**Kick-off: 3 lb combat robot with a beater bar**

Club teams ask us for a ready-built robot for the 3 lb (beetleweight) class. They want a spinning beater bar that throws opponents upward, and a machine they can repair at the event. We plan 200 a year at a middle price.

Targets:
- Mass ready to fight: at most 1,361 g, the class limit.
- It must lie in a carrying case 230 × 230 mm and 85 mm deep inside.
- Tip speed of the weapon of at least 45 m/s, reached within 1 s of full throttle.
- At least 2 m/s across a flat arena floor, either way up.
- One charge lasts a three-minute match. Teams own chargers for 11.1 V lithium packs, so keep that voltage.
- The weapon must bear the reaction from throwing a robot of equal mass at 4 m/s within 5 ms.
- Event rules: the bar can be locked outside the arena, all power can be cut from outside without opening the robot, a lamp shows that it is live, and every motor stops when the radio signal is lost.
- The battery, a wheel or a worn part of the weapon's drive can be changed with hand tools in the 20 minutes between matches.

Expect steel floors, grit, hard landings and blows from every side.

We are a small workshop with CNC machines, manual lathes, laser cutting and plastic printers. Local firms offer moulding, casting, sheet metal, finishing and circuit boards, and catalogue hardware arrives within days.

# The design

### What a hit asks of the robot

Throwing 1.361 kg at 4 m/s in 5 ms takes 1.361 × 4 / 0.005 = 1,090 N. I design for 1,100 N, pushing the bar down as its front face rises. The floor must take that force close to the weapon, not through the wheels.

Mass decides most other questions. Two gearmotors (164 g), weapon motor (90 g), battery (86 g), eight teeth (67 g) and axle (68 g) already take 475 g.

### Two wheels, two noses, no guards

Four driven wheels would put all the weight on driven tyres, but two more gearmotors add 164 g before their wheels. I use two 76.2 mm wheels and let the front ends of the frame slide on the floor. The noses are 70 mm high and touch almost under the weapon axle, so they take the blow's reaction directly. The robot leans 1.7° nose down and the teeth clear the floor by 2.5 mm.

Guards outside the wheels would protect them. At 205.5 mm over the hubs and with 3 mm of clearance, the case leaves room for guards 9 mm thick. Even two ABS plates of only 80 × 50 × 9 mm weigh 2 × 38 = 76 g, which the mass limit doesn't leave. The wheels stay exposed. They rise about 10 mm above the lid, and the noses are symmetrical, so the robot also drives upside down.

### A bar on a fixed bolt

A bar held at one end would save a nose but put all the bending into one support. I hold it at both ends on a fixed grade 8 bolt, 7.94 mm thick. The bar turns on two drawn-cup needle bearings.

The worst blow lands on an end tooth. With the tooth nearest the pulley, the near bearing takes 990 N and the rail there 772 N, 32.4 mm away. That gives 25 N m in the bolt and 25,000 / 49.1 = 510 MPa, against a yield of about 890 MPa. A hit at the other end puts about 900 N into the right rail.

The bar is 6061-T6, 106.7 × 50.8 × 19.05 mm, milled with an 82 × 24 mm window. Even as a freely supported 82 mm beam, one side of the window sees only 1,100 × 82 / 4 / 752 = 30 MPa at a tooth hole, against a yield of about 276 MPa. Eight countersunk 5/16-18 screws stand 6.35 mm proud as teeth and can be replaced singly.

Needle bearings take no thrust. At each end a hardened ring in the rotor runs on an oiled bronze washer in the rail, with 0.8 mm of end float before the axle nut is set.

### Why the weapon has a 2:1 belt

The motor is a 2,970 rpm/V inrunner, which gives 3.2 mN m per ampere. At the 40 A limit a direct drive has 0.13 N m. I estimate the rotor's inertia at 1.05 × 10⁻⁴ kg m², so reaching 15,000 rpm (1,571 rad/s) would take 1.3 s. A 15-tooth pulley driving a 30-tooth one doubles the torque to 0.26 N m, and the time falls to 0.63 s before losses. The teeth reach 32.7 mm from the axis, so 15,000 rpm is 51 m/s.

An S3M belt of 67 teeth sets the shafts 66.4 mm apart. The motor then clears the front wall by 2.4 mm and its mount clears the left gearmotor by 1.4 mm. A 59-tooth belt would put the motor inside the wall. Shims under the mount set the tension. Acetal flanges keep the 4 mm belt on the large pulley.

### Getting the gearbox out to the wheel

Each wheel has a 22 mm planetary gearmotor of 14:1, 834 rpm at 12 V and 0.172 N m stalled. On 11.1 V that is 3.1 m/s free. Together they push with 2 × 0.172 / 0.0381 = 9 N, against a weight of 13 N. Gearmotors of 16:1 would push with 10 N, but fall to 1.95 m/s when each wheel works at 0.05 N m.

The weak point is the 4 mm shaft. With the gearbox face flush with the rail, the wheel's middle would hang 14.5 mm beyond the gearbox's 2 mm pilot and the shaft would end short of it. A cupped aluminium plate carries the gearbox 4.75 mm beyond the rail, and the cup's end enters the wheel's recess. The lever falls to 9.75 mm, and the shaft yields at about 310 N on the tyre, taking 480 MPa for its steel. An aluminium hub with a 3/4 in hexagon drives the wheel, which a snap ring holds.

### A frame that is printed, not machined

One rail holds about 80 cm³: 84 g in ABS, 216 g in aluminium. The pair in metal would cost some 260 g that the budget doesn't have. Moulding needs thin, even walls and tools that 200 robots a year won't repay. Rails and walls are therefore printed in ABS. The rails lie flat on the printer, so vertical blows run along the layers, and one shape serves both sides. At 900 N the axle presses on the rail's hole with 900 / (7.94 × 11.1) = 10.2 MPa; printed ABS yields at about 30 MPa along its layers.

Lid and base are routed from ABS sheet, 2.4 and 2 mm thick, because flat sheet needs only holes and an outline. Apart from the laser-cut belt shim, the metal parts that we make are turned or milled from stock, which needs no tooling at this volume.

### Power for three minutes

The beater's losses take an estimated 10 A, or 0.5 Ah in a match. The wheels add 0.14 Ah and twelve spin-ups about 0.1 Ah. That makes 0.74 Ah, so a three-cell 1,000 mAh pack is enough. The peak is 40 + 2 × 4.9 = 50 A, for a fraction of a second; the pack gives 65 A.

The pack stands in a foam-lined bay at the rear, far from the bar. Its plus lead runs through a 40 A fuse and a screw switch, worked by a key through the rear wall. A 12 V lamp shows through the same wall, above the switch. It is soldered to the switched battery leads with 20 AWG wire, because thinner wire would burn before the 40 A fuse clears a short. All three motors stand still in the frame, so no cable crosses a moving joint. Main leads are 14 AWG, and motors and controllers have plugs.

### Assembly and repairs

The weapon motor goes on the front wall first, then the right rail and the axle. The rotor slides on, and the belt passes through a window in the wall. Next come the motor pulley, the outer flange and the left rail. The axle nut is set with a 0.5 mm feeler, not by torque, because tightening it bends the noses together. Rear wall, base with electronics, wheels, battery and lid follow.

A battery needs the lid off. A wheel needs one snap ring. For a belt, the lid comes off, the axle is drawn and the rotor comes out while both rails stay on.

### Check against the brief

- **Mass, 1,361 g:** to be tested. The estimate lies within about 10 g of the limit, still without the wheel bearings, cut-out and shielding asked for below, so every robot is weighed.
- **Case:** met, at 183 × 205.5 × 76.2 mm in 230 × 230 × 85 mm.
- **Tooth speed, 45 m/s:** 51 m/s calculated at 15,000 rpm; to be tested as the pack runs down.
- **Spin-up, 1 s:** 0.63 s before losses; to be tested.
- **Drive, 2 m/s either way up:** 3.1 m/s free. On 11.1 V a gearmotor stalls at 0.159 N m, so when each wheel works at 0.05 N m the robot does 3.1 × (1 − 0.05 / 0.159) = 2.1 m/s; to be timed. Each gearmotor then draws 4.9 × 0.05 / 0.172 = 1.4 A, above its rated 1.3 A. The drive controllers' lasting limit is set to 1.5 A to allow that, so the motor's heat and its speed late in a match are to be tested. Below 10.7 V that load holds the robot under 2 m/s, as it will during spin-ups, which pull a half-charged pack to 9.3 V; if the pack stays below 10.7 V between them or the motor overheats, a stronger gearmotor must go in. Upside down, the bar strikes downward unless its motor is reversed.
- **Three minutes at 11.1 V:** 0.74 of 1 Ah by estimate; to be tested.
- **Throwing load:** to be tested. Bolt, bar and rail hole bear it as a steady load; the needle bearings and the shock on printed ABS are unproven. The near bearing's 990 N must be checked against its static rating.
- **Bar lock:** met. A single pin would let the bar swing through part of a turn, so two come with each robot: 4 mm steel, 170 mm long, each with a head and a spring clip. Through the upper and lower rear holes of both noses they trap the upright bar from both sides. Each hole lies 14 mm behind the axle and 27 mm above or below it, so the pin's near edge is √(14² + 27²) − 2 = 28.4 mm from the axis, and the teeth, which reach 32.7 mm, can't pass.
- **Power cut:** met. Every load lies behind the screw switch, which the key reaches through the rear wall with the lid on.
- **Lamp:** met. It runs on the switched battery leads, so it lights whenever the switch is closed. On the receiver's 5 V, a loose plug there would leave it dark on a live robot.
- **Stop on lost signal:** to be tested with the controllers' firmware loaded.
- **Repairs in 20 minutes:** to be timed.
- **Blows from every side:** missed at the wheels. A blow like our own, 1,100 N, is over three times what a wheel shaft bears, so the wheel bearings asked for below must be sized for it. Rails, walls, lid and base have still to be calculated for such blows.
- **Grit and steel floors:** not shown. The needle bearings have no seals and the belt's window is open, so both need shielding, then a run in grit; the noses' wear on steel is to be measured.
- **Price:** not costed.

Besides the missing shielding, four weak spots stay open. A hard landing can bend a wheel shaft, so each wheel must run on two bearings carried by the motor plate, with the shaft only turning it; they have still to be sized. The bolt is softer than a bearing race, so it wears, and so do the rails; they need a hardened, ground shaft and bushed holes, or a measured life by which teams can plan changes. The pack has no protection board and no low-voltage cut-out, because a spin-up pulls it down too far for one; it must be charged after each match. Over-drained cells can catch fire on the charger, so a cut-out with a delay longer than a spin-up must disconnect the pack and stay open until the power switch is turned off, or the rested cells would make the robot live again; its voltage and delay are to be tested.

The wheel bearings, the cut-out and the shielding aren't in the model that follows. The need to stand hard landings is therefore missed and a pack can still be over-drained, and I won't release the robot until all three are in. They add mass, which has to be saved elsewhere.

design.py (build123d, millimetres) builds the pieces and their assembly, and ends with product, the parts list, where each made piece names the folder of its shop programs. Its other words: bodies: what moves as one, the first standing still; joins: how the copies of a body hold; joints: a tree, each at 0 in the pose drawn; holds_by: the pair that keeps a setting, or hand, or load; flexible: thin and springy; stops: copies that meet at the end of a range; couples: gears, screws, belts and cables; rolls: how it runs on the floor; cables: drawn only; order: each copy with the way it comes from, and how far; show: about six seconds of the product at work; along: threaded on before the wire is fixed; in_place: wound, tied or threaded where it sits; yearly: how many are made in a year; spec: the ratings, loads, sizes and flows of such a product; drives: what moves each axis. Part 1 of 3:

FILE: design.py
"""Beetleweight (3 lb) combat robot: two driven wheels and a belt-driven beater bar.

Sizes are given in the frame: origin on the wheel axis, x to the rear, y to the robot's right, z up.
"""
import math

from build123d import *


# ---- Frame
FRAME_W = 152
RAIL_T = 12.7
WALL_H = 50.8
WALL_T = 11
FRONT_X, REAR_X = -57, 54.5  # outer faces of the front and rear wall
PLATE_T = 2.4  # lid, of 3/32 in sheet
BASE_T, BASE_SINK = 2, 5.6
PLATE_CORNER = 1
BED_EDGE = 0.4  # chamfer on the edges that lie on the printer's bed
INNER_W = FRAME_W - 2 * RAIL_T
RAIL_Y = (FRAME_W - RAIL_T) / 2
RAIL_END = REAR_X - WALL_T
FLOOR_Z = -WALL_H / 2

# ---- Rail nose
AXLE_X = -96
AXLE_HOLE = 8
NOSE_H = 70
NOSE_TIP, NOSE_FRONT, NOSE_BACK, NOSE_ROOT = -112, -104, -80, -62
NOSE_CORNER, NOSE_BLEND = 3, 5
NOSE_HOLE, NOSE_HOLE_X, NOSE_HOLE_Z = 4.2, (-101, -82), 27
RAIL_POCKET_DEPTH, POCKET_CORNER = 8, 3
NOSE_POCKET = [(-62.5, 19.5), (-75, 26), (-84, 16)]  # upper half
# The pockets beside the wheel's axis grow only as a side blow's moment falls, from the front wall to the rear one
BOX_POCKETS, BOX_POCKET_DEPTH = [((-41, 10), (-17.5, 16)), ((17.5, 18), (27, 9.5), (40, 9.5))], 9.5  # upper corners
HOUSING_DEPTH, PRINT_PLAY = 1.5, 0.3  # the front wall is housed in the rails

# ---- Screws that form their own thread: (diameter, length, head, pitch)
HEAD_ANGLE = 82  # of all inch countersunk heads
FRAME_SCREW = (4.17, 25.4, 8, 1.6)  # No. 8 x 1 in
FRAME_SCREW_Z = (-17, 17)
MIDDLE_SCREW, MIDDLE_PILOT_DEPTH = (4.17, 19.05, 8, 1.6), 11  # No. 8 x 3/4 in, to end short of the belt's window
REAR_SCREW_Z = (-14, 14)
FRAME_CLEAR, FRAME_SINK, FRAME_PILOT, FRAME_PILOT_DEPTH = 4.5, 9, 3.4, 17
LID_SCREW = (2.85, 7.94, 5.5, 1.1)  # No. 4 x 5/16 in
LID_CLEAR, LID_SINK, LID_PILOT, LID_PILOT_DEPTH = 3.1, 6, 2.3, 7
PLATE_SCREW = (2.85, 9.5, 5.5, 1.1)  # No. 4 x 3/8 in, pan head
PLATE_PILOT_DEPTH = 9
LID_ROWS = 4
LID_X = [FRONT_X + WALL_T / 2 + i * (REAR_X - FRONT_X - WALL_T) / (LID_ROWS - 1) for i in range(LID_ROWS)]
LID_Y = [-RAIL_Y + i * 2 * RAIL_Y / (LID_ROWS - 1) for i in range(LID_ROWS)]
LID_HOLES = [(x, y) for x in LID_X for y in LID_Y if x in (LID_X[0], LID_X[-1]) or y in (LID_Y[0], LID_Y[-1])]

# ---- Vents in the lid
VENT_X, VENT_Y, VENT_PITCH, VENT_COUNT = 32.7, 14.8, 10, 5
VENT_L, VENT_W, VENT_ANGLE = 15.5, 3.2, 45
VENTS = [(VENT_X, side * (VENT_Y + i * VENT_PITCH), side * VENT_ANGLE) for side in (-1, 1) for i in range(VENT_COUNT)]

# ---- Beater
BAR_L, BAR_H, BAR_T = 106.7, 50.8, 19.05
BAR_CORNER, BAR_EDGE = 9.5, 0.3
WINDOW_L, WINDOW_H, WINDOW_R = 82, 24, 8
BAR_TILT = 24.5
TOOTH = (7.94, 19.05, 15.5, 1.411)  # 5/16-18 UNC x 3/4 in
TOOTH_RIM, TOOTH_KEY, TOOTH_STAND = 0.5, 4.76, 6.35
TOOTH_PITCH, TOOTH_COUNT = 24.5, 4
TOOTH_X = [(i - (TOOTH_COUNT - 1) / 2) * TOOTH_PITCH for i in range(TOOTH_COUNT)]
LOCK_WASHER_D, LOCK_WASHER_BORE, LOCK_WASHER_T = 14.8, 8.8, 2  # as the head's cone spreads and flattens it
AXLE_D, AXLE_L, AXLE_PITCH, AXLE_THREAD = 7.94, 165.1, 1.058, 28.6  # 5/16-24 UNF x 6.5 in
AXLE_AF, AXLE_HEAD_H = 12.7, 5.2
AXLE_DIMPLE_D, AXLE_DIMPLE = 4, 0.4  # the cupped end of a rolled thread
NUT_H, NUT_HEX_H, NUT_COLLAR = 8.7, 6.2, 12.2
NUT_CRIMP_D, NUT_CRIMP = 9.6, 0.5  # the collar is rolled over the nylon insert
BEARING_D, BEARING_L, BEARING_WALL, BEARING_SUNK = 12.7, 7.94, 0.6, 0.2  # SCE55 drawn cup, below the part that shares its seat
BEARING_SEAT, NEEDLES = BEARING_D - 0.04, 14  # press fit for a drawn cup in aluminium: a 0.4985 in reamer
# At each end a steel ring in the rotor runs on an oiled bronze washer in the rail; with the rails straight there is 0.8 of end float.
THRUST_D, THRUST_BORE, THRUST_T, THRUST_SUNK, THRUST_SEAT = 15.9, 8, 1.6, 1.2, 16.1  # 5/16 x 5/8 x 1/16 in
RACE_D, RACE_BORE, RACE_T, RACE_SUNK = 15, 8.4, 1.6, 0.8  # ISO 7092 M8
BAR_RACE_SEAT, FLANGE_RACE_SEAT = RACE_D + 0.1, RACE_D - 0.08  # bonded in the bar, pressed into the flange
LEAD_IN = 0.4

# ---- Belt drive, S3M
BELT_PITCH, BELT_TEETH, BELT_W = 3, 67, 4  # length
BELT_LAND, BELT_BACK, BELT_TOOTH_W, BELT_TOOTH_H = 0.38, 0.42, 1.8, 1.1
BIG_TEETH, SMALL_TEETH = 30, 15
GROOVE_R, GROOVE_DEPTH, GROOVE_TIP = 1, 1.2, 0.3
PULLEY_W, PULLEY_BORE, PULLEY_BORE_DEPTH = 7, 12, 3.3
FLANGE_D, FLANGE_BORE, FLANGE_LEAD, FLANGE_LEAD_D = 37, 9, 0.5, 31
INNER_FLANGE_T, INNER_BOSS_D, INNER_BOSS_L = 3.5, 28, 2
OUTER_FLANGE_T, OUTER_FLANGE_EDGE = 6.2, 3
SPIGOT_D, SPIGOT_L = PULLEY_BORE - 0.05, 3  # of the outer flange
NECK_D, NECK_IN_BAR, INNER_FLANGE_BORE = BEARING_SEAT - 0.03, 3, 12.7  # the pulley's neck carries the inner flange and enters the bearing seat
NECK_L = INNER_FLANGE_T + NECK_IN_BAR
PULLEY_SCREW = (4.17, 25.4, 9.1, 0.794)  # 8-32 UNC x 1 in, with the largest head of ASME B18.3
PULLEY_SCREW_X, PULLEY_CLEAR, PULLEY_SINK, PULLEY_KEY = 9.5, 4.4, 10.7, 2.38  # the heads lie below the thrust ring
PULLEY_THREAD_DEPTH, PULLEY_DRILL, PULLEY_DRILL_DEPTH = 10.85, 3.45, 12.1
SMALL_HUB_D, SMALL_HUB_L = 16, 5
BIG_R, SMALL_R = (n * BELT_PITCH / (2 * math.pi) for n in (BIG_TEETH, SMALL_TEETH))
BELT_SPAN = BELT_PITCH * BELT_TEETH - math.pi * (BIG_R + SMALL_R)
CENTRES = (BELT_SPAN + math.sqrt(BELT_SPAN**2 - 8 * (BIG_R - SMALL_R) ** 2)) / 4
BELT_SLOPE = math.asin((BIG_R - SMALL_R) / CENTRES)
BELT_RUN = CENTRES * math.cos(BELT_SLOPE)
BELT_PHASE = -(BELT_SLOPE + math.radians(BAR_TILT)) * BIG_R % BELT_PITCH  # its first tooth lies in a groove
ROTOR_L = BAR_L + INNER_FLANGE_T + PULLEY_W + OUTER_FLANGE_T
BAR_Y = (ROTOR_L - BAR_L) / 2
BAR_LEFT = BAR_Y - BAR_L / 2
PULLEY_Y = BAR_LEFT - INNER_FLANGE_T
BELT_Y = PULLEY_Y - PULLEY_W / 2
BELT_WAY_LEFT, BELT_WAY_H = BELT_Y - 4, 24.4  # one window in the front wall, so that a new belt goes in with the rails on

# ---- Weapon motor, 2838 inrunner, and its mount
MOTOR_X, MOTOR_FACE_Y = AXLE_X + CENTRES, -44
MOTOR_D, MOTOR_L, MOTOR_SHAFT, MOTOR_SHAFT_L, MOTOR_FLAT = 28, 38, 3.175, 15.5, 0.3
MOTOR_PCD, MOTOR_THREAD_DEPTH = 19, 6
MOTOR_SCREW = (3, 8, 6.72, 0.5)  # ISO 10642 M3 x 8
MOUNT_T, MOUNT_WEB, MOUNT_H, MOUNT_R, MOUNT_SHOULDER = 8, 3, 44, 16, -3
MOUNT_SEAT, MOUNT_BORE, MOUNT_CLEAR, MOUNT_CORNER = MOTOR_D + 0.1, 10, 3.4, 2
MOUNT_GROOVE = 1
SHIM_T, SHIM_CORNER = 0.5, 1  # the belt is set by the shim under the mount's foot, from none to 1 thick
MOUNT_SCREW, MOUNT_SCREW_Z, MOUNT_SCREW_CLEAR = (4, 20, 7.6, 0.7), 17, 4.5  # ISO 7380-2 M4 x 20
MOUNT_SCREW_FLANGE = (9.4, 0.6)
MOUNT_THREAD_DEPTH, MOUNT_DRILL, MOUNT_DRILL_DEPTH = 11.2, 3.3, 12.5
MOUNT_FOOT = FRONT_X + WALL_T - MOUNT_GROOVE - MOTOR_X
MOUNT_Y = MOTOR_FACE_Y - MOUNT_WEB + MOUNT_T / 2
SET_SCREW_D, SET_SCREW_L, SET_SCREW_PITCH = 3, 6, 0.5  # ISO 4026 M3 x 6

# ---- Gearmotor, 22 mm planetary, 14:1, and its plate
GEARBOX_D, GEARBOX_L, CAN_D, CAN_L = 22, 18.1, 24.4, 30.8
PILOT_D, PILOT_H, PILOT_AF = 14, 2, 12
SHAFT_D, SHAFT_L, SHAFT_FLAT, SHAFT_FLAT_L = 4, 14, 0.5, 8
GEARBOX_PCD, GEARBOX_THREAD_DEPTH = 18, 4
GEARBOX_SCREW, GEARBOX_CLEAR = (2, 6, 3.8, 0.4), 2.2  # ISO 7046 M2 x 6
TAG_X, TAG_L = 8.5, 3
MOTOR_PLATE_W, MOTOR_PLATE_T, MOTOR_PLATE_CORNER, MOTOR_PLATE_PITCH = 33, 2, 3.5, 26
CUP_D, CUP_END, CUP_GAP = 25, 3, 0.7  # the plate's cup holds the gearbox out inside the wheel; its end stands this gap off the hub
MOTOR_PLATE_BORE, MOTOR_PLATE_RING, MOTOR_PLATE_PLAY = 9, 1.5, 0.1
RAIL_BORE = 25

# ---- Wheel
WHEEL_D, WHEEL_W, WHEEL_Y = 76.2, 20.3, 92.5
WHEEL_TURN = (12, 26)
TREAD_EDGE, DRAFT = 1.5, 0.75
OPENINGS, OPENING_TIP = 12, 0.6
OPENING_R = (25.5, 30, 34.5)  # inner edge, middle, outer edge
OPENING_BACK, OPENING_BELLY = (0, -3.5, -17), (-21, -25, -34)  # angles of its two flanks at those radii
EJECTOR_R, EJECTOR_ANGLE, EJECTOR_D, EJECTOR_DEPTH = 34.5, -8.5, 3, 0.4  # ejector marks on the inner side
BAND_D, BAND_DEPTH = 49, 0.3  # the sunken band round the core, on both sides
CORE_D, CORE_RECESS_D, CORE_RECESS, CORE_BLEND = 36, 30.5, 3.6, 0.6
CORE_WEB = WHEEL_W - 2 * CORE_RECESS
CORE_SLEEVE_D, CORE_FLOOR, CORE_RIB = 25.6, 2.5, 1.6
CORE_LUGS, CORE_LUG = 6, (2, 8, 4)  # height, length, width
HUB_AF, HUB_PLAY, HUB_CORNERS = 19.05, 0.15, 21.6  # 3/4 in hexagon hub
HUB_COLLAR_D, HUB_COLLAR_L = 23.5, 1.5
HUB_HOLE, HUB_HOLE_DEPTH, HUB_HOLE_R, HUB_HOLE_ANGLES = 4.5, 13.5, 5.7, (60, 120, 180, 240, 300)  # they lighten it
HUB_END_D, HUB_END_L, HUB_GROOVE_D, HUB_GROOVE_W = 19, 2.4, 17.9, 1.2  # groove for a 3/4 in snap ring
HUB_HEX_END = HUB_COLLAR_L + CORE_WEB + 0.1
HUB_L = HUB_HEX_END + HUB_GROOVE_W + HUB_END_L
HUB_Y = WHEEL_Y - CORE_WEB / 2 - HUB_COLLAR_L
GEARBOX_Y = HUB_Y - CUP_GAP - CUP_END  # its face; the shaft reaches past the wheel's middle
CUP_SEAT = GEARBOX_Y - FRAME_W / 2
HUB_SCREW_Z = GEARBOX_Y + SHAFT_L - SHAFT_FLAT_L / 2 - HUB_Y  # on the middle of the shaft's flat, shut in by the wheel
RING_T, RING_B, RING_LUG, RING_GAP, RING_HOLE = 1.07, 2.3, 3.5, 3, 1.5

# ---- Battery bay and pockets
BATTERY, PULL_TAB, PULL_TAB_Y = (19, 72, 34), (0.4, 14, 8), 24  # 3S 1000 mAh
BAY_DEPTH, BAY_Y = 23.5, 38.5  # between its foam liners it takes packs to 22 x 75 x 36
BAY_WALL, BAY_SIDE_TOP, BAY_FRONT_TOP, BAY_LEAD = 2.5, 2, 13, 1
BAY_FRONT = RAIL_END - BAY_DEPTH - BAY_WALL
LINER, LINER_SUNK = (32, 72, 5), 3
PAD, PAD_CORNER, PAD_Y, PAD_SQUEEZE = (18, 16, 6), 2, 24, 0.6
GUARD = (17, 72, 6)  # lies on the pack, under the vents
BUFFER, BUFFER_Z = (16, 18, 3), -8  # at each end of the pack
BATTERY_X, BATTERY_Z = RAIL_END - (BAY_DEPTH - LINER_SUNK) / 2, FLOOR_Z + PAD[2] - PAD_SQUEEZE
LINER_Z = BATTERY_Z + BATTERY[2] / 2
WALL_POCKET_DEPTH, WALL_POCKET_H = 8, 44
FRONT_POCKETS = [(-36.5, -26.5), (-20, -1), (1, 20), (26.5, 45.5)]  # two of their ribs take the covers' screws
REAR_POCKETS = [(-60, -42, -21, 22), (42, 52, 0, 22)]  # from, to, floor, top: in the corners beside the bay
REAR_RIB = (2, 2, 12)  # locates the wall beside each rail
CRADLE_L, CRADLE_WALL, CRADLE_LIP = 11, 1.6, 4  # of the battery's plug pair and of the fuse holder

# ---- Electrics
TAPE = (20, 10, 1.5)
TAPED_Z = FLOOR_Z + TAPE[2]
BOARD, BOARD_CORNER, BOARD_Y, BOARD_TAPE_X = (32, 28, 1.6), 1.5, 15, 8.2
BOARD_SIGNAL, BOARD_SIGNAL_HOLE, BOARD_SIGNAL_PITCH = (-14.2, -8.6), 0.7, 3.7
# JST VH: the supply takes the three-way housing without its middle pin, so that it can't be swapped with the motor's two-way one.
VH_PITCH, VH_PIN, VH_HOLE, VH_PIN_X, VH_PIN_TOP, VH_PIN_TAIL = 3.96, 1.14, 1.7, -1.4, 10.9, 1.2  # tails as clipped
VH_DEPTH, VH_BASE, VH_MATED, VH_LOCK, VH_LATCH = 6.8, 3.2, 16.5, (1.7, 5.5, 9.4), (1, 5, 10)
DRIVE_SOCKET, SUPPLY_SOCKET = (7.5, 2), (-5.5, 3)  # place along the board, ways
ESC, ESC_AT = (24, 34, 9), (-33, 23)
PHASE_X, PHASE_Z, ESC_POWER_X, ESC_SIGNAL, STUB_L = (-5.5, 0, 5.5), 8.5, 6, (9, -12), 1.5
RECEIVER, RECEIVER_AT = (29, 19, 8), (27.5, -51.5)
SERVO_PLUG, SERVO_PLUG_X, SERVO_PLUG_Y, SERVO_SOCKET = (2.5, 7.8, 14), (30, 33, 36, 39), -55, 4
XT60, XT60_PINS, XT60_CUP = (8.1, 15.5, 16), 7.2, (4.2, 4.5)
MR60, MR60_CUP = (8, 20, 15), (3.6, 4)
PLUG_L, PLUG_NOSE, SOCKET_WALL, PLUG_KEY = 8.2, 7.5, 0.8, 2.4  # of both
XT60_AT = (BAY_FRONT - PRINT_PLAY - XT60[0] / 2, -31.5, 16.75)  # middle of the face where the halves meet
OUTLET_AT = (3.3, 55, (CAN_D + XT60[0]) / 2)  # the weapon's pair lies on the right gearmotor, under a pad of the lid
MR60_AT, LEDGE, LEDGE_ROOT = (ESC_AT[0], 28.5, 16), (20, 6, 2.5), 8  # the phases' pair lies on a ledge of the front wall, under another
HOLDER, HOLDER_Y, HOLDER_Z = (XT60[0], 17, 11), 12.5, 4.4  # of the fuse
FUSE, FUSE_BLADE, FUSE_BLADE_PITCH = (3.8, 10.9, 8.8), (0.8, 2.8, 7.5), 8.1  # mini blade fuse, ISO 8820-3
BALANCE_PLUG, BALANCE_AT = (4, 7.5, 12.3), (27, -47, 9.5)  # JST XH, 4 pins
SWITCH, SWITCH_Y, SWITCH_Z = (12.7, 12.7, 6.35), 55.5, -6
SWITCH_X = RAIL_END - 0.2 - SWITCH[0] / 2
SWITCH_HOLES, SWITCH_CLEAR = [(3.8, 3.8), (-3.8, -3.8)], 2.3
SWITCH_TAB_X, SWITCH_TAB_L, SWITCH_TAB_W = 3.1, 6.5, 3.2
SWITCH_BOLT, SWITCH_SCREW, KEY_HOLE = (2, 20, 3.8, 0.4), (2.5, 8, 4.5, 0.45), 5.5
SWITCH_NUT_AF, SWITCH_NUT_H, SWITCH_NUT_Z = 4, 1.6, -19
SWITCH_SEAT_Z, SWITCH_SEAT_WALL, BRIDGE_STEP = SWITCH_Z - SWITCH[2] / 2, 1.3, 0.5
LAMP_D, LAMP_L, LAMP_RIM, LAMP_AT, LAMP_SEAT, LAMP_LEG, LAMP_LEG_Y = 5, 7.6, 5.8, (57.5, 8), 3.4, 6, 1.27
PLUG_GRIP = 0.04  # how tight a plug sits in its socket

# The robot stands on its wheels and the front corners of its noses.
NOSE_DOWN = math.degrees(math.asin((WHEEL_D - NOSE_H) / 2 / -(NOSE_FRONT + 2 * NOSE_CORNER / 3)))
UP = (Align.CENTER, Align.CENTER, Align.MIN)
DOWN = (Align.CENTER, Align.CENTER, Align.MAX)


def facing(origin, z_dir, x_dir=None):
    """A place whose z axis points along z_dir."""
    return Plane(origin, x_dir=x_dir or ((0, 1, 0) if z_dir[0] else (1, 0, 0)), z_dir=z_dir).location


def sunk(sink, head):
    """How far an inch countersunk head lies below the face of a wider countersink."""
    return (sink - head) / 2 / math.tan(math.radians(HEAD_ANGLE / 2))


def turned(outline):
    """A solid of revolution about z from (radius, z) corners."""
    with BuildPart(mode=Mode.PRIVATE) as body:
        with BuildSketch(Plane.XZ):
            Polygon(*outline, align=None)
        revolve(axis=Axis.Z)
    return body.part


def drilled(d, depth, point=140):
    """A blind hole below z = 0 that ends in the drill's point."""
    return turned([(0, 0), (d / 2, 0), (d / 2, -depth), (0, -depth - d / 2 / math.tan(math.radians(point / 2)))])


def mouth(d, size=LEAD_IN):
    """The lead-in chamfer of a hole that starts at z = 0 and runs down."""
    return turned([(0, 0), (d / 2 + size, 0), (d / 2, -size), (0, -size)])


# ---------------------------------------------------------------- Frame
def make_side_rail():
    """Outer face on z = 0. It is symmetric about y = 0, so one piece serves both sides."""
    wall, nose = WALL_H / 2, NOSE_H / 2
    with BuildPart() as rail:
        with BuildSketch() as outline:
            with BuildLine():
                Polyline((NOSE_FRONT, nose), (NOSE_BACK, nose), (NOSE_ROOT, wall), (RAIL_END, wall),
                         (RAIL_END, -wall), (NOSE_ROOT, -wall), (NOSE_BACK, -nose), (NOSE_FRONT, -nose))
                ThreePointArc((NOSE_FRONT, -nose), (NOSE_TIP, 0), (NOSE_FRONT, nose))
            make_face()
            fillet(outline.vertices().filter_by_position(Axis.X, NOSE_BACK - 1, NOSE_ROOT + 1), NOSE_BLEND)
            fillet(outline.vertices().group_by(Axis.X)[0], NOSE_CORNER)
        extrude(amount=RAIL_T, dir=(0, 0, 1))
        chamfer(rail.edges().group_by(Axis.Z)[0], BED_EDGE)
        with BuildSketch(Plane.XY.offset(RAIL_T)) as pocket:
            Polygon(*NOSE_POCKET, *[(x, -y) for x, y in reversed(NOSE_POCKET)], align=None)
            fillet(pocket.vertices(), POCKET_CORNER)
        extrude(amount=-RAIL_POCKET_DEPTH, mode=Mode.SUBTRACT)
        with BuildSketch(Plane.XY.offset(RAIL_T)) as pockets:
            for corners in BOX_POCKETS:
                Polygon(*[(x, -y) for x, y in corners], *reversed(corners), align=None)
            fillet(pockets.vertices(), POCKET_CORNER)
        extrude(amount=-BOX_POCKET_DEPTH, mode=Mode.SUBTRACT)
        with Locations((AXLE_X, 0, RAIL_T)):  # seat of the thrust washer
            Cylinder(THRUST_SEAT / 2, THRUST_SUNK, align=DOWN, mode=Mode.SUBTRACT)
        with Locations((LID_X[0], 0, RAIL_T)):  # housing for the front wall
            Box(WALL_T + 2 * PRINT_PLAY, NOSE_H, HOUSING_DEPTH, align=DOWN, mode=Mode.SUBTRACT)
        with Locations(*[(x, side * NOSE_HOLE_Z) for x in NOSE_HOLE_X for side in (-1, 1)]):
            Hole(NOSE_HOLE / 2)
        for x, outer, inner in ((AXLE_X, AXLE_HOLE, THRUST_SEAT), (0, RAIL_BORE, RAIL_BORE)):
            with Locations((x, 0)):
                Hole(outer / 2)
            with Locations(facing((x, 0, 0), (0, 0, -1))):
                add(mouth(outer), mode=Mode.SUBTRACT)
            with Locations((x, 0, RAIL_T)):
                add(mouth(inner), mode=Mode.SUBTRACT)
        with Locations(*[facing((LID_X[0], y, 0), (0, 0, -1)) for y in (0, *FRAME_SCREW_Z)]):
            CounterSinkHole(FRAME_CLEAR / 2, FRAME_SINK / 2, counter_sink_angle=HEAD_ANGLE)
        with GridLocations(MOTOR_PLATE_PITCH, MOTOR_PLATE_PITCH, 2, 2):
            Hole(LID_PILOT / 2, PLATE_PILOT_DEPTH)
        with Locations(*[facing((RAIL_END, y, RAIL_T / 2), (1, 0, 0)) for y in REAR_SCREW_Z]):
            Hole(FRAME_PILOT / 2, FRAME_PILOT_DEPTH)
        with Locations(*[facing((x, side * wall, RAIL_T / 2), (0, side, 0)) for x in LID_X[:-1] for side in (-1, 1)]):
            Hole(LID_PILOT / 2, LID_PILOT_DEPTH)
    return rail.part


def make_front_wall():
    """Front face on x = 0."""
    half = INNER_W / 2 + HOUSING_DEPTH
    with BuildPart() as wall:
        Box(WALL_T, 2 * half, WALL_H, align=(Align.MIN, Align.CENTER, Align.CENTER))
        chamfer(wall.edges().filter_by(Axis.Z), BED_EDGE)
        with BuildSketch(Plane.YZ.offset(WALL_T)):
            for start, end in FRONT_POCKETS:
                with Locations(((start + end) / 2, 0)):
                    RectangleRounded(end - start, WALL_POCKET_H, POCKET_CORNER)
        extrude(amount=-WALL_POCKET_DEPTH, mode=Mode.SUBTRACT)
        with BuildSketch(Plane.XZ.offset(-LID_Y[2])):  # the ledge bends across its layers, so it deepens toward its root
            with Locations((WALL_T, MR60_AT[2] - MR60[0] / 2)):
                Polygon((0, 0), (0, -LEDGE_ROOT), (LEDGE[0], -LEDGE[2]), (LEDGE[0], 0), align=None)
        extrude(amount=LEDGE[1] / 2, both=True)
        with BuildSketch(Plane.YZ) as belt_way:
            with Locations((BELT_WAY_LEFT, 0)):
                Rectangle(MOUNT_Y - (MOUNT_T + PRINT_PLAY) / 2 - BELT_WAY_LEFT, BELT_WAY_H, align=(Align.MIN, Align.CENTER))
            fillet(belt_way.vertices().group_by(Axis.X)[0], 1)
        extrude(amount=WALL_T, mode=Mode.SUBTRACT)
        with Locations((WALL_T, MOUNT_Y, 0)):  # groove that locates the motor mount and its shim
            Box(2 * (MOUNT_GROOVE + SHIM_T), MOUNT_T + PRINT_PLAY, MOUNT_H + PRINT_PLAY, mode=Mode.SUBTRACT)
        with Locations(*[facing((0, MOUNT_Y, side * MOUNT_SCREW_Z), (-1, 0, 0)) for side in (-1, 1)]):
            Hole(MOUNT_SCREW_CLEAR / 2)
        with Locations(*[facing((WALL_T / 2, side * half, z), (0, side, 0)) for z in FRAME_SCREW_Z for side in (-1, 1)]):
            Hole(FRAME_PILOT / 2, FRAME_PILOT_DEPTH)
        with Locations(*[facing((WALL_T / 2, side * half, 0), (0, side, 0)) for side in (-1, 1)]):
            Hole(FRAME_PILOT / 2, MIDDLE_PILOT_DEPTH)
        with Locations(*[facing((WALL_T / 2, y, side * WALL_H / 2), (0, 0, side)) for y in LID_Y[1:-1] for side in (-1, 1)]):
            Hole(LID_PILOT / 2, LID_PILOT_DEPTH)
    return wall.part


def make_rear_wall():
    """Inner face on x = 0, with the battery bay, two cradles and the switch's seat ahead of it."""
    front, seat_l = BAY_FRONT - RAIL_END, SWITCH[0] + SWITCH_SEAT_WALL
    liner_y, liner_z = LINER[1] / 2 + PRINT_PLAY, LINER[0] / 2 + PRINT_PLAY
    recesses = [*[(*pocket, WALL_POCKET_DEPTH) for pocket in REAR_POCKETS], (-liner_y, liner_y, LINER_Z - liner_z, LINER_Z + liner_z + LINER_SUNK, LINER_SUNK)]
    cradles = [(XT60_AT[1] + XT60[2] / 2, XT60_AT[2] - XT60[1] / 2), (HOLDER_Y, HOLDER_Z)]
    inside = front - XT60[0] - 2 * PRINT_PLAY
    outside = inside - CRADLE_WALL
    bolts = [(SWITCH_X - RAIL_END + x, SWITCH_Y - y) for x, y in SWITCH_HOLES]
    with BuildPart() as wall:
        Box(WALL_T, FRAME_W, WALL_H, align=(Align.MIN, Align.CENTER, Align.CENTER))
        chamfer(wall.edges().filter_by(Axis.Z), BED_EDGE)
        for start, end, floor, top, deep in recesses:  # their roofs slope, to print without support
            with BuildSketch(Plane.XZ.offset(-start)):
                Polygon((0, floor), (deep, floor), (deep, top - deep), (0, top), align=None)
            extrude(amount=start - end, mode=Mode.SUBTRACT)
        with Locations(*[(-REAR_RIB[0] / 2, side * (INNER_W / 2 - PRINT_PLAY - REAR_RIB[1] / 2), FLOOR_Z) for side in (-1, 1)]):
            Box(*REAR_RIB, align=UP)
        with Locations(*[(front / 2, side * (BAY_Y + BAY_WALL / 2), FLOOR_Z) for side in (-1, 1)]):
            Box(-front, BAY_WALL, BAY_SIDE_TOP - FLOOR_Z, align=UP)
        with BuildSketch(Plane.XZ) as bay_wall:
            with Locations((front, FLOOR_Z)):
                Rectangle(BAY_WALL, BAY_FRONT_TOP - FLOOR_Z, align=Align.MIN)
            chamfer(bay_wall.vertices().group_by(Axis.Y)[-1].sort_by(Axis.X)[-1], BAY_LEAD)
        extrude(amount=BAY_Y, both=True)
        for y, floor in cradles:  # open above, so that what lies there lifts out; the lid keeps it in
            with BuildSketch(Plane.XZ.offset(-y)):
                Polygon((front, floor - CRADLE_WALL + outside - front), (front, floor), (inside, floor), (inside, floor + CRADLE_LIP - LEAD_IN),
                        (inside - LEAD_IN, floor + CRADLE_LIP), (outside, floor + CRADLE_LIP), (outside, floor - CRADLE_WALL), align=None)
            extrude(amount=CRADLE_L / 2, both=True)
        with Locations((-seat_l / 2, SWITCH_Y, FLOOR_Z)):  # seat of the switch, whose bolts go in from above
            Box(seat_l, 2 * (INNER_W / 2 - PRINT_PLAY - SWITCH_Y), SWITCH_SEAT_Z - FLOOR_Z, align=UP)
        with Locations(*[(x, y, SWITCH_SEAT_Z) for x, y in bolts]):
            Cylinder(SWITCH_CLEAR / 2, SWITCH_SEAT_Z - FLOOR_Z - SWITCH_SEAT_WALL, align=DOWN, mode=Mode.SUBTRACT)
        with BuildSketch(Plane.XY.offset(SWITCH_NUT_Z)):  # slots that the nuts slide into
            for x, y in bolts:
                with Locations((x, y)):
                    RegularPolygon((SWITCH_NUT_AF + PRINT_PLAY) / 2, 6, major_radius=False)
                    Rectangle(seat_l + x, SWITCH_NUT_AF + PRINT_PLAY, align=(Align.MAX, Align.CENTER))
        extrude(amount=-SWITCH_NUT_H - PRINT_PLAY, mode=Mode.SUBTRACT)
        with Locations(*[(x, y, SWITCH_NUT_Z) for x, y in bolts]):  # steps that let each slot's roof be bridged round its hole
            Box(SWITCH_CLEAR, SWITCH_NUT_AF + PRINT_PLAY, BRIDGE_STEP, align=UP, mode=Mode.SUBTRACT)
            Box(SWITCH_CLEAR, SWITCH_CLEAR, 2 * BRIDGE_STEP, align=UP, mode=Mode.SUBTRACT)
        with Locations(facing((WALL_T, SWITCH_Y, SWITCH_Z), (1, 0, 0))):
            CounterSinkHole(KEY_HOLE / 2, KEY_HOLE / 2 + 1, WALL_T, counter_sink_angle=90)
        with Locations(facing((0, *LAMP_AT), (-1, 0, 0))):
            CounterBoreHole((LAMP_D + PRINT_PLAY) / 2, LAMP_RIM / 2 + PRINT_PLAY, LAMP_SEAT, WALL_T)
        with Locations(*[facing((WALL_T, side * RAIL_Y, z), (1, 0, 0)) for z in REAR_SCREW_Z for side in (-1, 1)]):
            CounterSinkHole(FRAME_CLEAR / 2, FRAME_SINK / 2, WALL_T, counter_sink_angle=HEAD_ANGLE)
        with Locations(*[facing((WALL_T / 2, y, side * WALL_H / 2), (0, 0, side)) for y in LID_Y for side in (-1, 1)]):
            Hole(LID_PILOT / 2, LID_PILOT_DEPTH)
    return wall.part


def cover_plate(thickness, sink, vents):
    """Inner face on z = 0."""
    with BuildPart() as plate:
        with BuildSketch():
            with Locations(((FRONT_X + REAR_X) / 2, 0)):
                RectangleRounded(REAR_X - FRONT_X, FRAME_W, PLATE_CORNER)
            for x, y, angle in vents:
                with Locations((x, y)):
                    SlotOverall(VENT_L, VENT_W, rotation=angle, mode=Mode.SUBTRACT)
        extrude(amount=thickness)
        with Locations(*[(x, y, thickness) for x, y in LID_HOLES]):
            CounterSinkHole(LID_CLEAR / 2, sink / 2, counter_sink_angle=HEAD_ANGLE)
    return plate.part


def make_lid():
    return cover_plate(PLATE_T, LID_SINK, VENTS)


def make_base_plate():
    return cover_plate(BASE_T, BASE_SINK, [])


def foam_pad(size):
    with BuildPart() as pad:
        with BuildSketch():
            RectangleRounded(size[0], size[1], PAD_CORNER)
        extrude(amount=size[2])
    return pad.part


def make_battery_pad():
    return foam_pad(PAD)


def make_battery_liner():
    return foam_pad(LINER)


def make_battery_guard():
    return foam_pad(GUARD)


def make_battery_buffer():
    return foam_pad(BUFFER)


# ---------------------------------------------------------------- Weapon
def bar_outline():
    with BuildSketch(mode=Mode.PRIVATE) as outline:
        Rectangle(BAR_L, BAR_H)
        chamfer(outline.vertices(), BAR_CORNER)
    return outline.sketch


def make_beater_bar():
    """Turns about x; the pulley is on its -x end."""
    with BuildPart() as bar:
        with BuildSketch():
            add(bar_outline())
            RectangleRounded(WINDOW_L, WINDOW_H, WINDOW_R, mode=Mode.SUBTRACT)
        extrude(amount=BAR_T / 2, both=True)
        chamfer(bar.edges().group_by(Axis.Z)[0] + bar.edges().group_by(Axis.Z)[-1], BAR_EDGE)
        with Locations(*[facing((x, side * BAR_H / 2, 0), (0, side, 0)) for x in TOOTH_X for side in (-1, 1)]):
            Hole(TOOTH[0] / 2, BAR_H / 2 - WINDOW_H / 2 + WINDOW_R)  # 5/16-18 UNC, into the window
            add(mouth(TOOTH[0], BAR_EDGE), mode=Mode.SUBTRACT)
        with Locations(facing((BAR_L / 2, 0, 0), (1, 0, 0))):  # seats for SCE55 needle bearings, in line, and for the thrust ring
            CounterBoreHole(BEARING_SEAT / 2, BAR_RACE_SEAT / 2, RACE_SUNK, BAR_L)
            add(mouth(BAR_RACE_SEAT, BAR_EDGE), mode=Mode.SUBTRACT)
        with Locations(facing((-BAR_L / 2, 0, 0), (-1, 0, 0)), facing((BAR_L / 2 - RACE_SUNK, 0, 0), (1, 0, 0))):
            add(mouth(BEARING_SEAT, BAR_EDGE), mode=Mode.SUBTRACT)
        with Locations(*[facing((-BAR_L / 2, side * PULLEY_SCREW_X, 0), (-1, 0, 0)) for side in (-1, 1)]):
            Hole(PULLEY_SCREW[0] / 2, PULLEY_THREAD_DEPTH)  # 8-32 UNC
            Hole(PULLEY_DRILL / 2, PULLEY_DRILL_DEPTH)
    return bar.part


def pulley_radius(teeth):
    return teeth * BELT_PITCH / (2 * math.pi) - BELT_LAND


def pulley_outline(teeth):
    """S3M pulley with its first groove on +x."""
    with BuildSketch(mode=Mode.PRIVATE) as outline:
        Circle(pulley_radius(teeth))
        with PolarLocations(pulley_radius(teeth) - GROOVE_DEPTH + GROOVE_R, teeth):
            Circle(GROOVE_R, mode=Mode.SUBTRACT)
        fillet(outline.vertices(), GROOVE_TIP)
    return outline.sketch


def make_beater_pulley():
    """Teeth above z = 0, neck below."""
    outline = pulley_outline(BIG_TEETH)
    with BuildPart() as pulley:
        Cylinder(NECK_D / 2, NECK_L, align=DOWN)
        chamfer(pulley.edges().group_by(Axis.Z)[0], LEAD_IN)
        extrude(outline, amount=PULLEY_W)
        with Locations((0, 0, PULLEY_W)):
            CounterBoreHole(FLANGE_BORE / 2, PULLEY_BORE / 2, PULLEY_BORE_DEPTH)
            add(mouth(PULLEY_BORE, BAR_EDGE), mode=Mode.SUBTRACT)
        with PolarLocations(PULLEY_SCREW_X, 2):
            Hole(PULLEY_CLEAR / 2)
    return pulley.part


def make_inner_flange():
    """The belt's side on z = 0."""
    rim, bore = INNER_BOSS_L - INNER_FLANGE_T, INNER_FLANGE_BORE / 2
    with BuildPart() as flange:
        with BuildSketch(Plane.XZ):
            Polygon((bore, -LEAD_IN), (bore + LEAD_IN, 0), (FLANGE_LEAD_D / 2, 0), (FLANGE_D / 2, -FLANGE_LEAD), (FLANGE_D / 2, rim),
                    (INNER_BOSS_D / 2, rim), (INNER_BOSS_D / 2, -INNER_FLANGE_T), (bore, -INNER_FLANGE_T), align=None)
        revolve(axis=Axis.Z)
        with PolarLocations(PULLEY_SCREW_X, 2):
            Hole(PULLEY_CLEAR / 2)
    return flange.part


def flange_face():
    """The side of the outer flange that faces the belt, on z = 0, with its spigot above: (radius, z) from the bore outward."""
    return [(FLANGE_BORE / 2, SPIGOT_L), (SPIGOT_D / 2 - LEAD_IN, SPIGOT_L), (SPIGOT_D / 2, SPIGOT_L - LEAD_IN), (SPIGOT_D / 2, 0),
            (FLANGE_LEAD_D / 2, 0), (FLANGE_D / 2, -FLANGE_LEAD)]


def make_outer_flange():
    with BuildPart() as flange:
        with BuildSketch(Plane.XZ):
            Polygon(*flange_face(), (FLANGE_D / 2, OUTER_FLANGE_EDGE - OUTER_FLANGE_T), (FLANGE_D / 2 - OUTER_FLANGE_EDGE, -OUTER_FLANGE_T),
                    (FLANGE_BORE / 2, -OUTER_FLANGE_T), align=None)
        revolve(axis=Axis.Z)
        with Locations(facing((0, 0, -OUTER_FLANGE_T), (0, 0, -1))):
            Hole(FLANGE_RACE_SEAT / 2, RACE_SUNK)  # seat of the thrust ring
            add(mouth(FLANGE_RACE_SEAT, BAR_EDGE), mode=Mode.SUBTRACT)
            with PolarLocations(PULLEY_SCREW_X, 2):
                CounterSinkHole(PULLEY_CLEAR / 2, PULLEY_SINK / 2, counter_sink_angle=HEAD_ANGLE)
    return flange.part


def make_motor_pulley():
    """Teeth above z = 0, hub below, set screw along +x."""
    outline = pulley_outline(SMALL_TEETH)
    with BuildPart() as pulley:
        Cylinder(SMALL_HUB_D / 2, SMALL_HUB_L, align=DOWN)
        chamfer(pulley.edges().group_by(Axis.Z)[0], LEAD_IN)
        extrude(outline, amount=PULLEY_W)
        Hole(MOTOR_SHAFT / 2)  # for a 1/8 in shaft
        with Locations((0, 0, PULLEY_W)):
            add(mouth(MOTOR_SHAFT, BAR_EDGE), mode=Mode.SUBTRACT)
        with Locations(facing((0, 0, -SMALL_HUB_L / 2), (1, 0, 0))):
            Cylinder(SET_SCREW_D / 2, SMALL_HUB_D, align=UP, mode=Mode.SUBTRACT)
    return pulley.part


def mount_outline():
    reach = math.hypot(MOUNT_SHOULDER, MOUNT_H / 2)
    touch = math.atan2(MOUNT_H / 2, MOUNT_SHOULDER) - math.acos(MOUNT_R / reach)
    x, y = MOUNT_R * math.cos(touch), MOUNT_R * math.sin(touch)
    with BuildSketch(mode=Mode.PRIVATE) as outline:
        with BuildLine():
            Polyline((x, y), (MOUNT_SHOULDER, MOUNT_H / 2), (MOUNT_FOOT, MOUNT_H / 2), (MOUNT_FOOT, -MOUNT_H / 2), (MOUNT_SHOULDER, -MOUNT_H / 2), (x, -y))
            ThreePointArc((x, -y), (MOUNT_R, 0), (x, y))
        make_face()
        fillet(outline.vertices().group_by(Axis.X)[1], MOUNT_CORNER)
        chamfer(outline.vertices().group_by(Axis.X)[0], LEAD_IN)
    return outline.sketch


def make_motor_mount():
    """The belt's side on z = 0, the motor's seat above; its foot is the -x edge."""
    outline = mount_outline()
    with BuildPart() as mount:
        extrude(outline, amount=MOUNT_T, dir=(0, 0, 1))
        with Locations((0, 0, MOUNT_T)):
            CounterBoreHole(MOUNT_BORE / 2, MOUNT_SEAT / 2, MOUNT_T - MOUNT_WEB)
            add(mouth(MOUNT_SEAT), mode=Mode.SUBTRACT)
        with Locations(facing((0, 0, 0), (0, 0, -1))):
            with PolarLocations(MOTOR_PCD / 2, 4, 45):
                CounterSinkHole(MOUNT_CLEAR / 2, MOTOR_SCREW[2] / 2, MOUNT_WEB, counter_sink_angle=90)
        with Locations(*[facing((MOUNT_FOOT, side * MOUNT_SCREW_Z, MOUNT_T / 2), (-1, 0, 0)) for side in (-1, 1)]):
            Hole(MOUNT_SCREW[0] / 2, MOUNT_THREAD_DEPTH)
            add(drilled(MOUNT_DRILL, MOUNT_DRILL_DEPTH), mode=Mode.SUBTRACT)
    return mount.part


def make_belt_shim():
    with BuildPart() as shim:
        with BuildSketch():
            RectangleRounded(MOUNT_H, MOUNT_T, SHIM_CORNER)
            with GridLocations(2 * MOUNT_SCREW_Z, 0, 2, 1):
                Circle(MOUNT_SCREW_CLEAR / 2, mode=Mode.SUBTRACT)
        extrude(amount=SHIM_T)
    return shim.part


# ---------------------------------------------------------------- Drive
def make_gearmotor_plate():
    """Lies on the rail with z = 0; the ring below enters the rail, and the cup above takes the gearbox."""
    with BuildPart() as plate:
        with BuildSketch():
            RectangleRounded(MOTOR_PLATE_W, MOTOR_PLATE_W, MOTOR_PLATE_CORNER)
        extrude(amount=MOTOR_PLATE_T)
        Cylinder(CUP_D / 2, CUP_SEAT + CUP_END, align=UP)
        Cylinder((RAIL_BORE - PRINT_PLAY) / 2, MOTOR_PLATE_RING, align=DOWN)
        with Locations((0, 0, CUP_SEAT)):
            Cylinder((GEARBOX_D + MOTOR_PLATE_PLAY) / 2, CUP_SEAT + MOTOR_PLATE_RING, align=DOWN, mode=Mode.SUBTRACT)
            Cylinder((PILOT_D + MOTOR_PLATE_PLAY) / 2, PILOT_H + MOTOR_PLATE_PLAY, align=UP, mode=Mode.SUBTRACT)
        chamfer(plate.edges().group_by(Axis.Z)[0], BAR_EDGE)
        Hole(MOTOR_PLATE_BORE / 2)
        with Locations((0, 0, CUP_SEAT + CUP_END)):
            with PolarLocations(GEARBOX_PCD / 2, 4, 45):
                CounterSinkHole(GEARBOX_CLEAR / 2, GEARBOX_SCREW[2] / 2, CUP_END, counter_sink_angle=90)
        with GridLocations(MOTOR_PLATE_PITCH, MOTOR_PLATE_PITCH, 2, 2):
            Hole(LID_CLEAR / 2)
    return plate.part


def make_wheel_hub():
    """Collar on z = 0, set screw along +x."""
    groove_end = HUB_HEX_END + HUB_GROOVE_W
    with BuildPart() as hub:
        with BuildSketch(Plane.XZ):
            Polygon((SHAFT_D / 2 + LEAD_IN, 0), (HUB_COLLAR_D / 2, 0), (HUB_COLLAR_D / 2, HUB_COLLAR_L),
                    (HUB_CORNERS / 2, HUB_COLLAR_L), (HUB_CORNERS / 2, HUB_HEX_END - 2 * LEAD_IN), (HUB_CORNERS / 2 - 2 * LEAD_IN, HUB_HEX_END),
                    (HUB_GROOVE_D / 2, HUB_HEX_END), (HUB_GROOVE_D / 2, groove_end), (HUB_END_D / 2, groove_end),
                    (HUB_END_D / 2, HUB_L - LEAD_IN), (HUB_END_D / 2 - LEAD_IN, HUB_L), (SHAFT_D / 2, HUB_L), (SHAFT_D / 2, LEAD_IN), align=None)
        revolve(axis=Axis.Z)
        with BuildSketch(Plane.XY.offset(HUB_COLLAR_L)):
            Circle(HUB_COLLAR_D)
            RegularPolygon(HUB_AF / 2, 6, major_radius=False, rotation=30, mode=Mode.SUBTRACT)
        extrude(amount=HUB_HEX_END - HUB_COLLAR_L, mode=Mode.SUBTRACT)
        with Locations(facing((0, 0, HUB_SCREW_Z), (1, 0, 0))):
            Cylinder(SET_SCREW_D / 2, HUB_COLLAR_D, align=UP, mode=Mode.SUBTRACT)
        with Locations(*[Rot(0, 0, angle) * facing((HUB_HOLE_R, 0, 0), (0, 0, -1)) for angle in HUB_HOLE_ANGLES]):
            add(drilled(HUB_HOLE, HUB_HOLE_DEPTH), mode=Mode.SUBTRACT)
    return hub.part


def core_outside():
    """The face of the core that the tyre is moulded onto, with the lugs that key it."""
    lean = WHEEL_W / 2 * math.tan(math.radians(DRAFT))
    with BuildPart(mode=Mode.PRIVATE) as body:
        with BuildSketch(Plane.XZ):
            Polygon((0, -WHEEL_W / 2), (CORE_D / 2, -WHEEL_W / 2), (CORE_D / 2 + lean, 0), (CORE_D / 2, WHEEL_W / 2), (0, WHEEL_W / 2), align=None)
        revolve(axis=Axis.Z)
        with PolarLocations(CORE_D / 2, CORE_LUGS, 30):
            Box(2 * CORE_LUG[0], *CORE_LUG[1:])
    return body.part


def make_wheel_core():
    """Middle plane on z = 0, outer side up; cored out from the inner side."""
    slope, face, web = math.tan(math.radians(DRAFT)), WHEEL_W / 2, CORE_WEB / 2
    rim, sleeve, deep = CORE_RECESS_D / 2, CORE_SLEEVE_D / 2, CORE_WEB - CORE_FLOOR
    outside = core_outside()
    with BuildPart() as core:
        add(outside)
        with BuildSketch(Plane.XZ) as hollows:
            Polygon((0, web), (rim - CORE_RECESS * slope, web), (rim, face), (0, face), align=None)
            Polygon((0, -face), (rim, -face), (rim - (CORE_RECESS + deep) * slope, deep - web), (sleeve + deep * slope, deep - web),
                    (sleeve, -web), (0, -web), align=None)
            fillet([v for v in hollows.vertices() if v.X > 0 and 0 < v.Y < face - 1], CORE_BLEND)
        revolve(axis=Axis.Z, mode=Mode.SUBTRACT)
        with BuildSketch(Plane.XY.offset(deep - web)):
            with PolarLocations((rim + sleeve) / 2, 6, 30):
                Rectangle(rim - sleeve + 2, CORE_RIB + 2 * deep * slope)
        extrude(amount=-deep, taper=DRAFT)
        with BuildSketch():
            RegularPolygon((HUB_AF + HUB_PLAY) / 2, 6, major_radius=False, rotation=30)
        extrude(amount=web, both=True, taper=-DRAFT, mode=Mode.SUBTRACT)
    return core.part


def make_tyre():
    """Middle plane on z = 0, outer side up."""
    face, lean = WHEEL_W / 2, WHEEL_W / 2 * math.tan(math.radians(DRAFT))
    back, belly = ([Vector(r, 0).rotate(Axis.Z, a) for r, a in zip(OPENING_R, flank)] for flank in (OPENING_BACK, OPENING_BELLY))
    outside = core_outside()
    with BuildPart() as opening:
        with BuildSketch() as fin:
            with BuildLine():
                ThreePointArc(*back)
                RadiusArc(back[-1], belly[-1], OPENING_R[-1])
                ThreePointArc(*belly)
                RadiusArc(back[0], belly[0], OPENING_R[0])
            make_face()
            fillet(fin.vertices().sort_by_distance(back[-1])[1:], OPENING_TIP)
        extrude(amount=face + 1, both=True, taper=-DRAFT)
    with BuildPart() as tyre:
        with BuildSketch(Plane.XZ) as section:
            Polygon((0, -face), (WHEEL_D / 2 - lean, -face), (WHEEL_D / 2, 0), (WHEEL_D / 2 - lean, face), (0, face), align=None)
            fillet(section.vertices().group_by(Axis.X)[1], TREAD_EDGE)
        revolve(axis=Axis.Z)
        add(outside, mode=Mode.SUBTRACT)
        with PolarLocations(0, OPENINGS):
            add(opening.part, mode=Mode.SUBTRACT)
        with Locations((0, 0, face), (0, 0, -face)):
            Cylinder(BAND_D / 2, 2 * BAND_DEPTH, mode=Mode.SUBTRACT)
        with BuildSketch(Plane.XY.offset(-face)):
            with PolarLocations(EJECTOR_R, OPENINGS, EJECTOR_ANGLE):
                Circle(EJECTOR_D / 2)
        extrude(amount=EJECTOR_DEPTH, mode=Mode.SUBTRACT)
    return tyre.part


def vh_pins(y, ways):
    """Where the two pins of a socket stand on the board."""
    return [(VH_PIN_X, y + side * (ways - 1) * VH_PITCH / 2) for side in (-1, 1)]


def make_drive_controller():
    with BuildPart() as board:
        with BuildSketch():
            RectangleRounded(BOARD[0], BOARD[1], BOARD_CORNER)
            with Locations(*vh_pins(*SUPPLY_SOCKET), *vh_pins(*DRIVE_SOCKET)):
                Circle(VH_HOLE / 2, mode=Mode.SUBTRACT)
            with Locations(BOARD_SIGNAL):
                with GridLocations(0, BOARD_SIGNAL_PITCH, 1, 3):
                    Circle(BOARD_SIGNAL_HOLE / 2, mode=Mode.SUBTRACT)
        extrude(amount=BOARD[2])
    return board.part


# ---------------------------------------------------------------- Bought fasteners
def screw_tip(d, length, pitch):
    return [(d / 2, 0.6 * pitch - length), (d / 2 - 0.6 * pitch, -length), (0, -length)]


def recess(top, head, key):
    """A hexagon socket of that key, or else a cross recess, below z = top."""
    with BuildPart(mode=Mode.PRIVATE) as tool:
        with BuildSketch(Plane.XY.offset(top)):
            if key:
                RegularPolygon(key / 2, 6, major_radius=False)
            else:
                Rectangle(0.56 * head, 0.13 * head)
                Rectangle(0.13 * head, 0.56 * head)
        extrude(amount=-(0.6 * key if key else 0.3 * head))
        if not key:
            with Locations((0, 0, top)):
                Cone(0.1 * head, 0.3 * head, 0.3 * head, align=DOWN, mode=Mode.INTERSECT)
    return tool.part


def countersunk_screw(d, length, head, pitch, angle=HEAD_ANGLE, key=0, rim=0):
    """Top of the head on z = 0."""
    neck = rim + (head - d) / 2 / math.tan(math.radians(angle / 2))
    with BuildPart() as screw:
        add(turned([(0, 0), (head / 2, 0), *([(head / 2, -rim)] if rim else []), (d / 2, -neck), *screw_tip(d, length, pitch)]))
        add(recess(0, head, key), mode=Mode.SUBTRACT)
    return screw.part


def headed_screw(d, length, head, pitch, high, edge, key=0):
    """Underside of the head on z = 0."""
    with BuildPart() as screw:
        add(turned([(0, high), (head / 2, high), (head / 2, 0), (d / 2, 0), *screw_tip(d, length, pitch)]))
        fillet(screw.edges().group_by(Axis.Z)[-1], edge)
        add(recess(high, head, key), mode=Mode.SUBTRACT)
    return screw.part


def make_mount_screw():
    with BuildPart() as screw:
        add(headed_screw(*MOUNT_SCREW, 2.2, 1.5, key=2.5))
        Cylinder(MOUNT_SCREW_FLANGE[0] / 2, MOUNT_SCREW_FLANGE[1], align=UP)
    return screw.part


def make_set_screw():
    with BuildPart() as screw:
        add(turned([(0, 0), (SET_SCREW_D / 2, 0), *screw_tip(SET_SCREW_D, SET_SCREW_L, SET_SCREW_PITCH)]))
        add(recess(0, SET_SCREW_D, SET_SCREW_D / 2), mode=Mode.SUBTRACT)
    return screw.part


def hexagon(af, high):
    """A hexagon standing on z = 0, its corners chamfered."""
    edge = 0.045 * af
    with BuildPart(mode=Mode.PRIVATE) as body:
        with BuildSketch():
            RegularPolygon(af / 2, 6, major_radius=False)
        extrude(amount=high)
        add(turned([(0, 0), (0.48 * af, 0), (0.6 * af, 1.5 * edge), (0.6 * af, high - 1.5 * edge), (0.48 * af, high), (0, high)]), mode=Mode.INTERSECT)
    return body.part

def make_axle():
    with BuildPart() as bolt:
        add(hexagon(AXLE_AF, AXLE_HEAD_H))
        add(turned([(0, 0), (AXLE_D / 2, 0), *screw_tip(AXLE_D, AXLE_L, AXLE_PITCH)]))
        with Locations((0, 0, -AXLE_L)):
            Cone(AXLE_DIMPLE_D / 2, 0, AXLE_DIMPLE, align=UP, mode=Mode.SUBTRACT)
    return bolt.part


def make_axle_nut():
    with BuildPart() as nut:
        Cylinder(NUT_COLLAR / 2, NUT_H, align=UP)
        fillet(nut.edges().group_by(Axis.Z)[-1], 1)
        add(hexagon(AXLE_AF, NUT_HEX_H))
        with Locations((0, 0, NUT_H)):
            CounterBoreHole(AXLE_D / 2, NUT_CRIMP_D / 2, NUT_CRIMP)
    return nut.part


def make_switch_nut():
    with BuildPart() as nut:
        add(hexagon(SWITCH_NUT_AF, SWITCH_NUT_H))
        Hole(SWITCH_BOLT[0] / 2)
    return nut.part


def make_lock_washer():
    with BuildPart() as washer:
        Cylinder(LOCK_WASHER_D / 2, LOCK_WASHER_T, align=UP)
        Hole(LOCK_WASHER_BORE / 2)
        with Locations(Location((LOCK_WASHER_D / 2, 0, LOCK_WASHER_T / 2), (30, 0, 0))):  # the slanting split
            Box(LOCK_WASHER_D / 2, 0.5, 4 * LOCK_WASHER_T, mode=Mode.SUBTRACT)
    return washer.part


def make_thrust_washer():
    with BuildPart() as washer:
        Cylinder(THRUST_D / 2, THRUST_T, align=UP)
        Hole(THRUST_BORE / 2)
    return washer.part


def make_thrust_ring():
    with BuildPart() as ring:
        Cylinder(RACE_D / 2, RACE_T, align=UP)
        Hole(RACE_BORE / 2)
    return ring.part


def make_snap_ring():
    inner, across = HUB_GROOVE_D / 2, (RING_GAP + RING_LUG) / 2
    with BuildPart() as ring:
        with BuildSketch():
            with Locations((0, -0.2 * RING_B)):
                Circle(inner + 0.8 * RING_B)  # it thins toward its lugs
            Rectangle(RING_GAP + 2 * RING_LUG, 2 * inner, align=(Align.CENTER, Align.MIN))
            Circle(inner + RING_LUG, mode=Mode.INTERSECT)
            Circle(inner, mode=Mode.SUBTRACT)
            Rectangle(RING_GAP, 2 * inner, align=(Align.CENTER, Align.MIN), mode=Mode.SUBTRACT)
            with Locations(*[(side * across, math.sqrt((inner + RING_LUG / 2) ** 2 - across**2)) for side in (-1, 1)]):
                Circle(RING_HOLE / 2, mode=Mode.SUBTRACT)
        extrude(amount=RING_T)
    return ring.part


# ---------------------------------------------------------------- Bought units
def make_bearing_cup():
    with BuildPart() as cup:
        Cylinder(BEARING_D / 2, BEARING_L, align=UP)
        fillet(cup.edges().filter_by(GeomType.CIRCLE), 0.8 * BEARING_WALL)
        with Locations((0, 0, BEARING_L / 2)):
            Cylinder(BEARING_D / 2 - BEARING_WALL, BEARING_L - 2 * BEARING_WALL, mode=Mode.SUBTRACT)
        Hole(AXLE_D / 2 + 0.3)
    return cup.part


def make_bearing_needles():
    needle = (BEARING_D - AXLE_D) / 2 - BEARING_WALL
    middle, room = (AXLE_D + needle) / 2, BEARING_L - 2 * BEARING_WALL
    with BuildPart() as needles:
        with Locations((0, 0, BEARING_L / 2)):
            Cylinder(middle + 0.25 * needle, room - 0.2)  # the cage
            Cylinder(middle - 0.2 * needle, room, mode=Mode.SUBTRACT)
            with PolarLocations(middle, NEEDLES):
                Cylinder(needle / 2 - 0.01, room - 1.3)
    return needles.part


def on_belt(s, h):
    """The point s along the belt, clockwise from the top of the beater's pulley, and h outside its pitch line."""
    s %= BELT_PITCH * BELT_TEETH
    wrap, top = SMALL_R * (math.pi - 2 * BELT_SLOPE), math.pi / 2 - BELT_SLOPE
    if s < BELT_RUN:
        centre, r, angle, along = 0, BIG_R, top, s
    elif s < BELT_RUN + wrap:
        centre, r, angle, along = CENTRES, SMALL_R, top - (s - BELT_RUN) / SMALL_R, 0
    elif s < 2 * BELT_RUN + wrap:
        centre, r, angle, along = CENTRES, SMALL_R, -top, s - BELT_RUN - wrap
    else:
        centre, r, angle, along = 0, BIG_R, -top - (s - 2 * BELT_RUN - wrap) / BIG_R, 0
    return centre + (r + h) * math.cos(angle) + along * math.sin(angle), (r + h) * math.sin(angle) - along * math.cos(angle)


def make_belt():
    """The beater's pulley turns about z, the motor's about z at x = CENTRES."""
    wrap = SMALL_R * (math.pi - 2 * BELT_SLOPE)
    ends = [on_belt(s, BELT_BACK) for s in (0, BELT_RUN, BELT_RUN + wrap, 2 * BELT_RUN + wrap)]
    with BuildPart() as belt:
        with BuildSketch():
            with BuildLine():
                Line(ends[0], ends[1])
                ThreePointArc(ends[1], (CENTRES + SMALL_R + BELT_BACK, 0), ends[2])
                Line(ends[2], ends[3])
                ThreePointArc(ends[3], (-BIG_R - BELT_BACK, 0), ends[0])
            make_face()
            with BuildLine():
                for k in range(BELT_TEETH):
                    s = BELT_PHASE + k * BELT_PITCH
                    start, end, following = (on_belt(s + u, -BELT_LAND) for u in (-BELT_TOOTH_W / 2, BELT_TOOTH_W / 2, BELT_PITCH - BELT_TOOTH_W / 2))
                    ThreePointArc(start, on_belt(s, -BELT_LAND - BELT_TOOTH_H), end)
                    Line(end, following)
            make_face(mode=Mode.SUBTRACT)
        extrude(amount=BELT_W / 2, both=True)
    return belt.part


def make_weapon_motor_stator():
    """Face on z = 0, shaft up."""
    with BuildPart() as stator:
        Cylinder(MOTOR_D / 2, MOTOR_L, align=DOWN)
        chamfer(stator.edges().filter_by(GeomType.CIRCLE), 0.5)
        with Locations((0, 0, -MOTOR_L / 2)):
            Cylinder(6.5, MOTOR_L - 12, mode=Mode.SUBTRACT)
        Hole(MOTOR_SHAFT / 2 + 0.02, MOTOR_L - 2)
        with PolarLocations(MOTOR_PCD / 2, 4, 45):
            Hole(MOTOR_SCREW[0] / 2, MOTOR_THREAD_DEPTH)
        with Locations(*[(ESC_AT[0] - MOTOR_X + x, PHASE_Z, -MOTOR_L) for x in PHASE_X]):  # phase terminals
            Cylinder(1.2, STUB_L, align=DOWN)
    return stator.part


def make_weapon_motor_rotor():
    with BuildPart() as rotor:
        with Locations((0, 0, MOTOR_SHAFT_L)):
            Cylinder(MOTOR_SHAFT / 2 - 0.01, MOTOR_SHAFT_L + MOTOR_L - 2.5, align=DOWN)
        with Locations((MOTOR_SHAFT / 2 - MOTOR_FLAT, 0, MOTOR_SHAFT_L)):
            Box(1, MOTOR_SHAFT, 8, align=(Align.MIN, Align.CENTER, Align.MAX), mode=Mode.SUBTRACT)
        with Locations((0, 0, -MOTOR_L / 2)):
            Cylinder(6.2, MOTOR_L - 12.2)  # the magnet
    return rotor.part
